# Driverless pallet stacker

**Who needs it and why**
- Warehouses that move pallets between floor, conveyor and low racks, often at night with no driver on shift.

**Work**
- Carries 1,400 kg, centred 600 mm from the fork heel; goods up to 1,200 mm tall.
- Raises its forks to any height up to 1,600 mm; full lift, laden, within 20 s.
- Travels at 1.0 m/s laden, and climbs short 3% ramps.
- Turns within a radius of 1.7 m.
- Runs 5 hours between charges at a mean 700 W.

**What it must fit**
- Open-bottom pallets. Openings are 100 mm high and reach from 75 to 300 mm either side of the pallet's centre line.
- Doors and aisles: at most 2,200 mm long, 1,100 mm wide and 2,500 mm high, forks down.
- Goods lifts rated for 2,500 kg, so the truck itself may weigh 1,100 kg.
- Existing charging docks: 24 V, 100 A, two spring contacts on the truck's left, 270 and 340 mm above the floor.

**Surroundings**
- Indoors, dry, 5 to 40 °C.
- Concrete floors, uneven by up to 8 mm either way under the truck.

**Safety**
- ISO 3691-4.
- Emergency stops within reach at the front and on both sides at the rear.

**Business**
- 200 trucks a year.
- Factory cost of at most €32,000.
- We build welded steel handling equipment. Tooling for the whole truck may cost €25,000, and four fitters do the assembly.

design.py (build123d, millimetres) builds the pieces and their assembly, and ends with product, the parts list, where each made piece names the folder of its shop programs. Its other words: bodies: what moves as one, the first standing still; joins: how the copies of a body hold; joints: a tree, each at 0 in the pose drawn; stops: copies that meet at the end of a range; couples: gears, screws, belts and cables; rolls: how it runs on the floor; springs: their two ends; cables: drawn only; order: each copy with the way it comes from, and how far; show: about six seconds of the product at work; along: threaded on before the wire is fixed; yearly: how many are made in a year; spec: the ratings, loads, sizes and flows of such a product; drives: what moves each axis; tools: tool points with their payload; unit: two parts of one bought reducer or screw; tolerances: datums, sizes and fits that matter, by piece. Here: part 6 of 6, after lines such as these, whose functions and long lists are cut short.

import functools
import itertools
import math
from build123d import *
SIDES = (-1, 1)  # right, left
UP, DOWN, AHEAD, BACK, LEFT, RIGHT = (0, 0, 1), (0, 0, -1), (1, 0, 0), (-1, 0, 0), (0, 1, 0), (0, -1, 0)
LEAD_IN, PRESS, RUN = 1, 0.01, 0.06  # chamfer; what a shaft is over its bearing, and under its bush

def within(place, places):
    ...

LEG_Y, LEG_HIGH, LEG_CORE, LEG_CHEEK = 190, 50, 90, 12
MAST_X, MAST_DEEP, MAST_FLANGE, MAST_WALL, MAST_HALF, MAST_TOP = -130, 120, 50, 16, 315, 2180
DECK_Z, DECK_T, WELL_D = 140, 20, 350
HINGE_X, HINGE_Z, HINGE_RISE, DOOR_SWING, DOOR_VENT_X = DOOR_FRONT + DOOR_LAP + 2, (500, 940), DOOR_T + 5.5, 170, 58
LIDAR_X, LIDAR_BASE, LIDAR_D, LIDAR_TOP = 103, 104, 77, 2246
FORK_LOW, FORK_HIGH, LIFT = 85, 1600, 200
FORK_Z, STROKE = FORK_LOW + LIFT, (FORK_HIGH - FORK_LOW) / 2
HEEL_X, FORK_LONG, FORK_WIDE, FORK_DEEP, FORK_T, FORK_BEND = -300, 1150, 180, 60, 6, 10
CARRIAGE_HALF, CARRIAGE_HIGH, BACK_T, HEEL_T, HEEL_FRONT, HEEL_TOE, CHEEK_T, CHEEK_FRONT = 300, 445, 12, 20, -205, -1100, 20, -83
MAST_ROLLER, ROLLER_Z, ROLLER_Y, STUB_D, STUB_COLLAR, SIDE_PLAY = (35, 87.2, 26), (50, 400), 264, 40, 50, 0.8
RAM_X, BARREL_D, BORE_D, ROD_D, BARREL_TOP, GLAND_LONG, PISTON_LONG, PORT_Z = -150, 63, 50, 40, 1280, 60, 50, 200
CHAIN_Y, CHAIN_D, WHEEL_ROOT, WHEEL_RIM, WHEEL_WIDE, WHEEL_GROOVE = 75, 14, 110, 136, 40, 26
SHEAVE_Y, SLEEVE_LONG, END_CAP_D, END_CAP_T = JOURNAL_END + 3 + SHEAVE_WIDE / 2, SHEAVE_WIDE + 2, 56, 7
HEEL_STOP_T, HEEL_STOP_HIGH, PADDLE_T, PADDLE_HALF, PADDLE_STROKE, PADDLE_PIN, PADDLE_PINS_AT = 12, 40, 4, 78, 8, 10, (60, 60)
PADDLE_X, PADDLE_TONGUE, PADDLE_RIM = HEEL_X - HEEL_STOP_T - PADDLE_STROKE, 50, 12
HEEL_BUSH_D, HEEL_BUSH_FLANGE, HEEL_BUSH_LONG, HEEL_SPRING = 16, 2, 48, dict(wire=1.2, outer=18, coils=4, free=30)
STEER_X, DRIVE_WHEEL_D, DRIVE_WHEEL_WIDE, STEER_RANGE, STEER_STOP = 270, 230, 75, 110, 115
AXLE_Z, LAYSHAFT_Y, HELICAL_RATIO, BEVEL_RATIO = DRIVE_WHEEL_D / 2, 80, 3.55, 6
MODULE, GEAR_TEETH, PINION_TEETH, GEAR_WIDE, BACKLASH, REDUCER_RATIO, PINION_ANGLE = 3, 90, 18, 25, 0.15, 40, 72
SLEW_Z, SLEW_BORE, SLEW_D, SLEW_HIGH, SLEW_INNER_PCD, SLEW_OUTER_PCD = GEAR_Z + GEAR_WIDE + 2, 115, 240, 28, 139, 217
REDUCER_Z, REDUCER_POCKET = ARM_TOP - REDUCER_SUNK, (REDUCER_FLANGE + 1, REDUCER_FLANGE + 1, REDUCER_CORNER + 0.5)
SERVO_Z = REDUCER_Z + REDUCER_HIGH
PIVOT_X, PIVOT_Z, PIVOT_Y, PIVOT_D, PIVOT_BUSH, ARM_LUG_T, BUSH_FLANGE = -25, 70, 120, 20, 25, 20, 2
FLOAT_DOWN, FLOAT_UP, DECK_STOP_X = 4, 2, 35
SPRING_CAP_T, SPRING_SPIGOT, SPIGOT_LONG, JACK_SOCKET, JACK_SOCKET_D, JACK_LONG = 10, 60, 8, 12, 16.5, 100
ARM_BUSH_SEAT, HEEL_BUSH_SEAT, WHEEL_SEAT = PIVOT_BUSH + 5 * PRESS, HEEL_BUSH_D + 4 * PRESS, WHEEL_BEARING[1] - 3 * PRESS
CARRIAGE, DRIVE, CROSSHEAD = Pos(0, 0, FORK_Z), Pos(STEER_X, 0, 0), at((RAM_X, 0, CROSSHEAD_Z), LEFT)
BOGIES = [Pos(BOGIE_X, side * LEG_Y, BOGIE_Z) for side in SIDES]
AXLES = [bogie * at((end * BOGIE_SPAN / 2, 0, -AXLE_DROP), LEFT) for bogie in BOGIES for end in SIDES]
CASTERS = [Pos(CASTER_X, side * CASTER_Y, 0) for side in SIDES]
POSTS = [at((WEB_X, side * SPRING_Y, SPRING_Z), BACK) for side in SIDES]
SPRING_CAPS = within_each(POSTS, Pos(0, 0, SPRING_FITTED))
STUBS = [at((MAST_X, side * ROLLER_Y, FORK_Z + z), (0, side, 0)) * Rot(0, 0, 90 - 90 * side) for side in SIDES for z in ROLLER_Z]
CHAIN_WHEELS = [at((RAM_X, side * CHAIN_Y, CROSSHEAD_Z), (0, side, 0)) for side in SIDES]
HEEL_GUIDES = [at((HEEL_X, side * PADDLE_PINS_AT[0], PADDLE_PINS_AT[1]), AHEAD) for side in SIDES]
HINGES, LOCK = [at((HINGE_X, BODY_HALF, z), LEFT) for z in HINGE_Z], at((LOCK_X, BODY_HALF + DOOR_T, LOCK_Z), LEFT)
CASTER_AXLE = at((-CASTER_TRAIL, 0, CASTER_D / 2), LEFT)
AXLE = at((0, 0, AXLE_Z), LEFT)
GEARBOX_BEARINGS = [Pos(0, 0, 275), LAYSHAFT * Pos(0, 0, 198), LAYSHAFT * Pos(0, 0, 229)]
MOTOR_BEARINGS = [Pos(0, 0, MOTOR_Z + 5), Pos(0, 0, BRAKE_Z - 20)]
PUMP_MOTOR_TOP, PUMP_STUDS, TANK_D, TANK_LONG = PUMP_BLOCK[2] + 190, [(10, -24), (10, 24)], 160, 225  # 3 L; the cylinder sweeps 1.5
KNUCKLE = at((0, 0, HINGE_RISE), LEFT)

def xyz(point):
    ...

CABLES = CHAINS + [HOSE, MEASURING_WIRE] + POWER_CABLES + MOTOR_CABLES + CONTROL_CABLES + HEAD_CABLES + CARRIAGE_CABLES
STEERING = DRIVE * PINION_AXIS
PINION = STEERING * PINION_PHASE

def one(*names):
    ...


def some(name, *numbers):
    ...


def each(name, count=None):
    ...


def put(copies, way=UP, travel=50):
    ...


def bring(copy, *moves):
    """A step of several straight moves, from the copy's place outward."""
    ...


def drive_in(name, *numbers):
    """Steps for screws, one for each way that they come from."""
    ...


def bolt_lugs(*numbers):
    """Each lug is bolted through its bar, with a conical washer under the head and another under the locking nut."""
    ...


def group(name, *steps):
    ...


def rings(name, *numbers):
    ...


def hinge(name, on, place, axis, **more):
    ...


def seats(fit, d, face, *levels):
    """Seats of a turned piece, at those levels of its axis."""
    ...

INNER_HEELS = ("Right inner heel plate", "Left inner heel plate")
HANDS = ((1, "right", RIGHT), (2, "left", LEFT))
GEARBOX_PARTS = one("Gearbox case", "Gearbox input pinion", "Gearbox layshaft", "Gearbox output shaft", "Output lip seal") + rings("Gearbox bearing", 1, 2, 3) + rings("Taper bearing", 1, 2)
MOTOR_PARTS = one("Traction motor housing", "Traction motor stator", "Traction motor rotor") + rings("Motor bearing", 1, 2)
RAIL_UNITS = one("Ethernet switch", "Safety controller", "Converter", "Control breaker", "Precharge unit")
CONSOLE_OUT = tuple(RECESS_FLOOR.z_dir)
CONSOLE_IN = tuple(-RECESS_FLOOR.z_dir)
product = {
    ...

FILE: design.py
    "joints": [
        hinge("float", "frame", Pos(PIVOT_X, 0, PIVOT_Z), RIGHT, range=[-FLOAT_DOWN, FLOAT_UP], holds_by="load"),
        hinge("steering", "float", DRIVE * Pos(0, 0, SLEW_Z + SLEW_HIGH / 2), UP, range=[-STEER_RANGE, STEER_RANGE]),  # the controller's range; the dog meets its stop screws just past it
        hinge("steering pinion", "float", STEERING * Pos(0, 0, REDUCER_Z), UP),
        hinge("steering rotor", "float", STEERING * Pos(0, 0, SERVO_Z), UP),
        hinge("traction", "steering", DRIVE * AXLE, LEFT),
        hinge("layshaft", "steering", DRIVE * GEARBOX_BEARINGS[2], UP),
        hinge("traction rotor", "steering", DRIVE * MOTOR_BEARINGS[0], UP),
        {"name": "lift", "type": "slide", "on": "frame", "moves": "lift", "at": [MAST_X, 0, FORK_Z], "axis": UP, "range": [-LIFT, FORK_HIGH - FORK_Z]},
        {"name": "ram", "type": "slide", "on": "frame", "moves": "ram", "at": [RAM_X, 0, BARREL_TOP], "axis": UP, "range": [-LIFT / 2, STROKE - LIFT / 2]},
        {"name": "heel paddle", "type": "slide", "on": "lift", "moves": "heel paddle", "at": xyz(CARRIAGE * HEEL_GUIDES[0]), "axis": AHEAD, "range": [0, PADDLE_STROKE]},
        hinge("door", "frame", HINGES[0] * KNUCKLE, DOWN, range=[0, DOOR_SWING], after={"door lock": 90}, holds_by=one("Door lock cam", "Left side plate")),
        hinge("door lock", "door", LOCK, LEFT, range=[0, 90], holds_by=one("Door lock body", "Door lock insert")),
        hinge("cable sheave", "ram", CROSSHEAD * Pos(0, 0, SHEAVE_Y), LEFT),
        *[hinge(f"mast roller {n}", "lift", stub * Pos(0, 0, MAST_ROLLER[2] / 2), LEFT) for n, stub in enumerate(STUBS, 1)],
        *[hinge(f"{hand} chain wheel", "ram", CHAIN_WHEELS[n - 1], LEFT) for n, hand, _ in HANDS],
        *[hinge(f"{hand} bogie", "frame", BOGIES[n - 1], LEFT, range=[-5, 5], holds_by="load") for n, hand, _ in HANDS],  # the floor's steps set the range, not a stop
        *[hinge(f"load roller {n}", "right bogie" if n < 3 else "left bogie", axle, LEFT) for n, axle in enumerate(AXLES, 1)],
        *[hinge(f"{hand} caster", "frame", CASTERS[n - 1] * Pos(0, 0, DECK_Z - 18), UP) for n, hand, _ in HANDS],
        *[hinge(f"{hand} caster wheel", f"{hand} caster", CASTERS[n - 1] * CASTER_AXLE, LEFT) for n, hand, _ in HANDS],
    ],
    "stops": [
        {"joint": "float", "at": -FLOAT_DOWN, "between": one("Arm lug", "Deck")},
        {"joint": "float", "at": FLOAT_UP, "between": one("Drive arm", "Bulkhead")},
        {"joint": "lift", "at": -LIFT, "between": one("Carriage cheek", "Buffer")},
        {"joint": "ram", "at": STROKE - LIFT / 2, "between": one("Cylinder rod", "Cylinder barrel")},
        {"joint": "heel paddle", "at": 0, "between": one("Heel pin", "Heel bush")},
        {"joint": "heel paddle", "at": PADDLE_STROKE, "between": one("Heel paddle", "Heel stop")},
        {"joint": "door", "at": 0, "between": one("Battery door", "Left side plate")},
        {"joint": "door", "at": DOOR_SWING, "between": one("Hinge door leaf", "Hinge frame leaf")},
    ],
    "couples": [
        {"follows": "steering pinion", "drive": "steering", "ratio": -GEAR_TEETH / PINION_TEETH, "between": one("Steering pinion", "Steering gear")},
        {"follows": "steering rotor", "drive": "steering pinion", "ratio": REDUCER_RATIO, "between": one("Steering reducer input", "Steering reducer output"), "unit": True},
        {"follows": "layshaft", "drive": "traction", "ratio": BEVEL_RATIO, "between": one("Gearbox layshaft", "Gearbox output shaft"), "unit": True},
        {"follows": "traction rotor", "drive": "layshaft", "ratio": -HELICAL_RATIO, "between": one("Gearbox input pinion", "Gearbox layshaft"), "unit": True},
        {"follows": "ram", "drive": "lift", "ratio": 0.5, "cable": True},
    ],
    "springs": [
        *[{"copy": f"Arm spring-{n}", "from": ["float", xyz(post)], "to": ["frame", xyz(cap)]} for n, (post, cap) in enumerate(zip(POSTS, SPRING_CAPS), 1)],
        *[{"copy": f"Heel spring-{n}", "from": ["lift", xyz(guide * Pos(0, 0, -HEEL_BUSH_FLANGE))], "to": ["heel paddle", xyz(guide * Pos(0, 0, PADDLE_X - HEEL_X))]}
          for n, guide in enumerate(within(CARRIAGE, HEEL_GUIDES), 1)],
    ],
    "rolls": {"along": AHEAD, "driven_by": "traction",
              "wheels": [["traction", "Drive tyre-1"], *[[f"{hand} caster wheel", f"Caster wheel-{n}"] for n, hand, _ in HANDS],
                         *[[f"load roller {n}", f"Load roller-{n}"] for n in range(1, 5)]]},
    "drives": [
        {"joint": "traction", "by": one("Traction motor stator", "Traction motor rotor"), "rated": 112, "peak": 300, "speed": 648, "brake": True},
        {"joint": "steering", "by": one("Steering servo stator", "Steering servo rotor"), "rated": 215, "peak": 430, "speed": 60},
        {"joint": "lift", "by": one("Cylinder barrel", "Cylinder rod"), "rated": 15700, "peak": 17100, "speed": 115, "brake": True},  # 160 and 175 bar; its brake is the closed valves
    ],
    "tools": [{"on": f"Fork-{n}", "at": [HEEL_X - 600, side * (LEG_Y - 60), FORK_Z], "payload_kg": 700} for n, side in enumerate(SIDES, 1)],
    # Battery rail: 24 V from the pack, 30 A mean, 240 A while it lifts and drives, and 483 A for a second if every peak meets (250 + 63 + 160 + 10), in 70 mm2:
    #   350 A plug and socket, slow 300 A fuse, 400 A line contactor, bus bars.
    #   Traction motor (85 A, 250 A peak; 35 mm2 behind a 160 A fuse, then three cores of 25 mm2) and its encoder: traction drive, through the cleat.
    #   Steering servo (21 A, 63 A peak; 6 mm2 behind a 40 A fuse, then 4 x 4 mm2), its encoder and both limit sensors: steering drive.
    #   Pump motor (125 A, held to 160 A as it starts; 35 mm2 behind a 160 A fuse): pump contactor, then pump controller, which also inches the forks.
    #   Charging strips (100 A, 25 mm2): charge contactor and a 125 A fuse to the battery's side of the line contactor, and the minus bar.
    # Control rail: 24 V, 10 A, from the fuse's tap through breaker and key switch to the converter and the precharge unit. Two-core leads feed the safety
    #   controller, the logic of both drives and the pump controller, the computer (and from it the inertial unit), the Ethernet switch and the IO board.
    # Safety controller, inputs: three stop buttons (two channels each), start, reset, both scanners, bumper, the battery's BMS, the mirror contacts of the
    #   line and pump contactors, the traction and steering encoders (passed on by the drives), low switch, heel switch and fork tip sensors (carriage lead).
    #   Outputs, each by a lead of its own: both contactors' coils, precharge, and safe torque off (two channels) at each drive. The brake's coil (1 A, from the
    #   traction drive) and the lowering valve (1 A, from the IO board) each pass two of its force-guided contacts in series.
    #   It allows 0.3 m/s forks first (ISO 3691-4), and 0.1 m/s at the wheel when that is steered beyond 45 degrees and the body swings sideways.
    #   While the low switch is open, with the forks above 175 mm, it allows 0.1 m/s either way.
    #   Forks first, a tip sensor stops the truck, and so does the rear scanner once the forks are above 300 mm.
    #   A stop opens every output, whatever the drives do; brake and valve close by their springs.
    #   A reset needs both mirror contacts shut, and fills the drives' capacitors through the precharge unit (2.4 A) before the line contactor closes.
    # CAN, 250 kbit/s: battery, safety controller, steering drive, traction drive, pump controller, IO board (with a 2 m stub to the height encoder), computer.
    # IO board, outputs: lowering valve, the charge contactor's coil, light strip, sounder, fan, beacon, spot, and 24 V for the height encoder and, by the head lead, the lidar.
    #   Input: top switch (head lead). The forks slow to 20 mm/s for the last 50 mm. If they stand still while the valve is open, the chains are going slack, and it shuts the valve.
    # Ethernet, each by an unbroken lead from the switch: computer and lidar; and, with power over Ethernet, head camera, pallet camera and touchscreen.
    "cables": CABLES,
    "order": [
        put("Foot beam-1"), put(some("Leg cheek", 1, 3), RIGHT), put(some("Leg cheek", 2, 4), LEFT), put(each("Mast channel", 2)),
        put("Bulkhead-1", AHEAD), put("Ram bracket-1", BACK), put("Top tie-1", AHEAD), put("Right tie end-1", RIGHT), put("Left tie end-1", LEFT),
        put("Mast cap-1", AHEAD, 100), put("Cable duct-1", LEFT), put("Deck-1", AHEAD), put("Right side plate-1", RIGHT), put("Left side plate-1", LEFT),
        put("Skirt-1", AHEAD, 200), put(each("Tray ledge", 2), AHEAD, 400),
        put(some("Plate tab", 1, 2) + one("Peg lug", "Pump bracket"), LEFT), put(some("Plate tab", 3, 4) + ["Peg lug-2"], RIGHT),

        *[step for n, hand, way in HANDS for step in (
            *[group(f"roller {k}", put(f"Load roller-{k}"), put(rings("Load roller bearing", 2 * k - 1), RIGHT), put(rings("Load roller bearing", 2 * k), LEFT),
                    put(f"Roller axle-{k}", LEFT, 100), put(f"Shim-{2 * k - 1}", RIGHT), put(f"Shim-{2 * k}", LEFT)) for k in (2 * n - 1, 2 * n)],
            *[group(f"rocker {k}", put(f"Rocker-{k}"), put(f"Rocker bush-{k}", LEFT, 20)) for k in (2 * n - 1, 2 * n)],
            group(f"{hand} bogie", put(f"@rocker {2 * n - 1}"), put(f"@roller {2 * n - 1}", LEFT), put(f"@roller {2 * n}", LEFT), put(f"@rocker {2 * n}", LEFT),
                  *drive_in("Axle set screw, thread lock", *range(4 * n - 3, 4 * n + 1))),
            put(f"@{hand} bogie", UP, 100), put(f"Bogie pin-{n}", way, 120), put(f"Lock pin-{n}"),
            put([f"Caster {part}-{n}" for part in ("plate", "fork", "wheel")], DOWN, 130))],
        *drive_in("Caster screw, thread lock"), put(some("Twin cable clamp", 2, 3)), *drive_in("Twin clamp screw, thread lock", 2, 3),
        *[put(f"Mast cover-{n}", way) for n, _, way in HANDS], *drive_in("Mast cover screw, thread lock"),

        put(one("Cylinder barrel", "Cylinder rod", "Piston seal", "Rod seal", "Rod wiper"), UP, 1100), *drive_in("Cylinder foot screw"), bring("Burst valve-1", (100, 0, 0), (0, 0, 1000)),
        group("adapter", put("Motor adapter-1"), put("Stop dog-1", AHEAD)),
        group("reducer", put(one("Steering reducer case", "Steering reducer output", "Steering reducer input")), put("Pinion key-1", PINION.x_axis.direction, 10)),
        group("servo", put(one("Steering servo stator", "Steering servo rotor")), put("Servo key-1", STEERING.x_axis.direction, 10)),
        group("motor", put(MOTOR_PARTS), put("Brake key-1", AHEAD, 10)),
        group("drive", put("Drive arm-1"), put("Arm web-1", DOWN), put(each("Spring post", 2), BACK), put(each("Arm lug", 2), DOWN), *[put(f"Arm bush-{n}", way, 30) for n, _, way in HANDS],
              put("Arm pin-1", LEFT, 320), *[put(f"Frame lug-{n}", way, 30) for n, _, way in HANDS], put("Lock pin-3", AHEAD, 60),
              put(rings("Slewing bearing", 1), DOWN), *drive_in("Outer ring screw"), *drive_in("Steering stop screw"),
              put(each("Steering limit sensor", 2)), *drive_in("Limit sensor screw"), put("@adapter"), put("Steering gear-1", DOWN),
              put("@reducer", UP, 80), *drive_in("Reducer screw, thread lock"), put("Steering pinion-1", DOWN, 70), put("Pinion washer-1", DOWN), *drive_in("Pinion screw, thread lock"),
              put(GEARBOX_PARTS, DOWN, 110), *drive_in("Inner ring screw"), put(one("Drive wheel hub", "Drive tyre"), RIGHT, 100), *drive_in("Wheel screw, thread lock"),
              put("@servo"), *drive_in("Servo screw, thread lock"), put("@motor", UP, 70), *drive_in("Motor screw, thread lock"),
              put("Motor shaft set screw, thread lock-1", RIGHT, 90),
              put(one("Traction brake magnet", "Traction brake disc"), UP, 80), *drive_in("Brake screw, thread lock"), put("Traction encoder-1"), *drive_in("Encoder screw"),
              put(each("Arm spring", 2), BACK), put(each("Spring cap", 2), BACK)),
        put("@drive", UP, 1200), *drive_in("Frame lug screw, thread lock"),
        *[step for n in (1, 2) for step in (group(f"jack {n}", put(f"Jack screw-{n}"), put(f"Jack lock nut-{n}", AHEAD, JACK_LONG)), put(f"@jack {n}", BACK, JACK_LONG))],

        put(each("Grommet", 2) + one("Cable gland", "Head grommet", "Switch lead bush"), AHEAD, 20), put(each("Buffer", 2)),
        put("Lift height encoder-1"), *drive_in("Height encoder screw"), put(some("Proximity switch", 2, 3), BACK, 45),
        group("rear scanner", put("Scanner stand-1"), put(["Obstacle scanner-2", "Obstacle scanner window-2"], BACK), *drive_in("Scanner screw", 3, 4)),
        put("@rear scanner", BACK, 120), *[bring(screw, (0, 0, 160), (-400, 0, 0)) for screw in each("Stand screw, thread lock")],
        *[group(f"anchor {n}", put(f"Chain anchor-{n}"), put(f"Anchor nut-{n}", DOWN, 80)) for n in range(1, 5)],
        put("@anchor 1"), put("@anchor 2"), put(some("Anchor nut", 5, 6), DOWN), put(some("Anchor lock nut", 1, 2), DOWN),
        group("carriage", put("Back plate-1"), put(each("Heel plate", 2) + one(*INNER_HEELS), AHEAD), put(each("Fork", 2), BACK, 900),
              put(each("Fork nose", 2) + each("Fork conduit", 2), DOWN, 60), put(each("Sensor seat", 2), DOWN),
              put(each("Carriage cheek", 2) + one("Anchor plate"), AHEAD, 120), put("Heel stop-1", BACK),
              *[step for n, _, way in HANDS for step in (put(some("Roller stub", 2 * n - 1, 2 * n), way), put(rings("Mast roller", 2 * n - 1), way), put(rings("Mast roller", 2 * n), way),
                                                         put(some("Thrust pad", 2 * n - 1, 2 * n), way),
                                                         put(some("Thrust pad screw", 2 * n - 1, 2 * n), [-v for v in way], 70),
                                                         put(some("Pad lock nut", 2 * n - 1, 2 * n), [-v for v in way]))],
              put(each("Heel bush", 2) + one("Proximity switch"), BACK), put(each("Heel pin", 2), AHEAD, 80),
              put(each("Heel spring", 2), BACK), put("Heel paddle-1", BACK), *drive_in("Paddle screw, thread lock"), put(each("Fork tip sensor", 2), AHEAD, 12),
              put(one("Pallet camera", "Carriage junction box", "Draw wire eye", "Twin cable clamp"), AHEAD, 20), *drive_in("Carriage sensor screw"),
              *drive_in("Twin clamp screw, thread lock", 1),
              put("@anchor 3"), put("@anchor 4"), put(some("Anchor nut", 7, 8), DOWN), put(some("Anchor lock nut", 3, 4), DOWN)),
        put("@carriage", UP, 2100), put(each("Top stop", 2), UP, 130), *drive_in("Top stop screw"),
        *[group(f"{hand} chain wheel", put(f"Chain wheel-{n}"), put(rings("Chain wheel bearing", 2 * n - 1), [-v for v in way]), put(f"Bearing spacer-{n}", way),
                put(rings("Chain wheel bearing", 2 * n), way)) for n, hand, way in HANDS],
        group("crosshead", put("Crosshead-1"), put("@right chain wheel", RIGHT), put("End cap-1", RIGHT), *drive_in("End cap screw, thread lock"),
              put("@left chain wheel", LEFT), put("Sheave sleeve-1", LEFT), put("Cable sheave-1", LEFT), put("End cap-2", LEFT), *drive_in("Sheave screw, thread lock")),
        put("@crosshead", UP, 80), *drive_in("Rod screw"), put("Chain keeper-1"), *drive_in("Keeper screw, thread lock"),

        group("power unit", put("Oil tank-1"), put("Tank band-1"), put("Pump and valve block-1", UP, TANK_LONG), put("Pump motor-1"), *drive_in("Pump flange screw")),
        bring("@power unit", (25, 0, 0), (0, 0, 990)), *drive_in("Power unit screw"),
        group("tray", put("Battery tray-1"), put(each("Battery runner", 2)), *drive_in("Runner screw, thread lock"), put(each("Battery keeper", 2), UP, 20)),
        bring("@tray", (0, 0, 360), (600, 0, 0)), *drive_in("Tray screw"), put("Fan-1", LEFT), *drive_in("Fan screw"),
        group("charger", put("Charging block-1"), put(each("Charging strip", 2), LEFT), put(each("Charging stud nut", 2), RIGHT)),
        put("@charger", LEFT), *drive_in("Charging block screw"),
        group("plus bar", put("Bus bar-1"), put(one("Cable lug", "Pump fuse", "Traction fuse", "Steering fuse", "Precharge fuse"), AHEAD), *bolt_lugs(1, 8, 9, 10, 11)),
        group("minus bar", put("Bus bar-2"), put(some("Cable lug", *range(2, 8)), AHEAD), *bolt_lugs(*range(2, 8))),
        group("electrics", put("Electrical plate-1"),
              put(each("Contactor", 2) + one("Line contactor", "Main fuse", "Charging fuse", "Traction drive", "Steering drive", "Navigation computer", "Inertial unit", "Sounder",
                                             "Pump controller", "Battery socket", "DIN rail", "Cable trunk", "Bus bar barrier") + each("Insulator", 4) + each("Board standoff", 6), AHEAD),
              *drive_in("Unit screw, thread lock"), *drive_in("Rail and trunk screw, thread lock"),
              put(RAIL_UNITS + one("IO board"), AHEAD), put("@plus bar", AHEAD), put("@minus bar", AHEAD), *drive_in("Board screw"), *drive_in("Bus bar screw"),
              put("Cable stay-1", AHEAD), *drive_in("Stay screw, thread lock"), put("Cable cleat-1", AHEAD), *drive_in("Cleat screw, thread lock")),
        put("@electrics", AHEAD, 400), *drive_in("Plate screw, thread lock"),
        put("Battery-1", LEFT, 820), *drive_in("Battery screw"), *drive_in("Battery stop screw"), bring("Battery plug-1", (-30, 0, 0), (0, 100, 0)),
        group("door", put("Battery door-1"), *[put(some("Hinge frame leaf", n) + some("Hinge door leaf", n), LEFT) for n in (1, 2)], *drive_in("Door leaf screw"),
              put(each("Door leaf nut", 4), RIGHT), put(one("Door lock body", "Door lock insert"), LEFT), put("Door lock nut-1", RIGHT), put("Door lock cam-1", RIGHT),
              *drive_in("Cam screw, thread lock")),
        bring("@door", (7, 0, 0), (0, 50, 0)), *drive_in("Hinge screw, thread lock"),
        group("rear panel", put("Rear panel-1"), put(some("Emergency stop button", 2, 3), BACK), put(some("Button nut", 5, 6), AHEAD)),
        put("@rear panel"), *drive_in("Rear panel screw, thread lock"),

        group("head frame", put("Head bracket-1"), put("Head shelf-1", AHEAD), put(each("Lamp lead bush", 2), UP, 10),
              put(one("Head camera", "Head junction box"), AHEAD, 170), *drive_in("Head camera screw"), *drive_in("Head terminal screw, thread lock")),
        put("@head frame", AHEAD), *drive_in("Head screw, thread lock"),
        group("head tub", put("Head wall-1"), put("Head floor-1", DOWN)),
        put("@head tub", DOWN, 130), *drive_in("Head shell screw, thread lock"), put("Navigation lidar-1"), *drive_in("Lidar screw"),
        put(one("Beacon base", "Beacon lamp"), DOWN), put(one("Spot housing", "Spot lamp"), DOWN), *drive_in("Lamp screw"),
        put("Head roof-1", UP, 120), *drive_in("Head lid screw, thread lock"),

        put("Bumper rail-1", AHEAD, 480), *drive_in("Bumper rail screw"), put("Bumper lead bush-1", BACK, 20), put("Safety bumper-1", AHEAD, 480),
        group("scanner", put("Scanner hood-1"), put(one("Obstacle scanner", "Obstacle scanner window"), AHEAD, 70), *drive_in("Scanner screw", 1, 2)),
        put("@scanner", AHEAD), *drive_in("Hood screw, thread lock"),
        group("console", put("Console plate-1"), put(each("Console stud", 6), CONSOLE_OUT), put(one("Touchscreen case", "Touchscreen glass"), CONSOLE_OUT), *drive_in("Screen screw"),
              put(one("Emergency stop button", "Start button", "Reset button", "Key switch"), CONSOLE_OUT), put(each("Button nut", 4), CONSOLE_IN)),
        *[group(f"bracket {n}", put(f"Cover bracket-{n}"), put(f"Cover stud-{n}", AHEAD, 20)) for n in range(1, 5)],
        group("cover", put("Cover-1"), put("@bracket 1", DOWN), put("@bracket 2", DOWN), put("@bracket 3", LEFT), put("@bracket 4", RIGHT),
              put("LED light strip-1", BACK), put("Diffuser-1", AHEAD), put("@console", CONSOLE_OUT), put(each("Console washer", 6), CONSOLE_IN), put(each("Console nut", 6), CONSOLE_IN)),
        put("@cover", AHEAD, 520), put(each("Cover washer", 2), BACK), put(each("Cover nut", 2), BACK),
        put("Pallet-1", BACK, 1150), put(each("Carton", 6)), put(some("Carton", *range(7, 13))),
    ],
    "show": [
        {"move": {"traction": 300}, "seconds": 1.2},
        {"move": {"steering": 100}, "seconds": 0.8},
        {"move": {"steering": 0}, "seconds": 0.6},
        {"light": True, "seconds": 0.4},
        {"move": {"lift": FORK_HIGH - FORK_Z}, "seconds": 1.6},
        {"move": {"traction": 0}, "seconds": 1},
        {"move": {"lift": 0}, "seconds": 1.2},
    ],
    "tolerances": {
        "Arm bush": seats("js7", ARM_BUSH_SEAT, (15, 0, ARM_LUG_T / 2), 0),
        "Heel bush": seats("js7", HEEL_BUSH_SEAT, (9, 0, 0), BACK_T / 2),
        "Roller stub": seats("js6", MAST_ROLLER[0] + PRESS, (STUB_COLLAR / 2 - 3, 0, 0), MAST_ROLLER[2] / 2),  # k6 on the roller's bore
        "Chain wheel": seats("JS7", WHEEL_SEAT, (WHEEL_ROOT / 2, 0, WHEEL_WIDE / 2), WHEEL_WIDE / 4, -WHEEL_WIDE / 4),
    },
    "spec": {
        "grams": 950000,
        "size": [None, None, LIDAR_TOP], "volts": 24, "watts": 700, "run_hours": 5,
    },
}
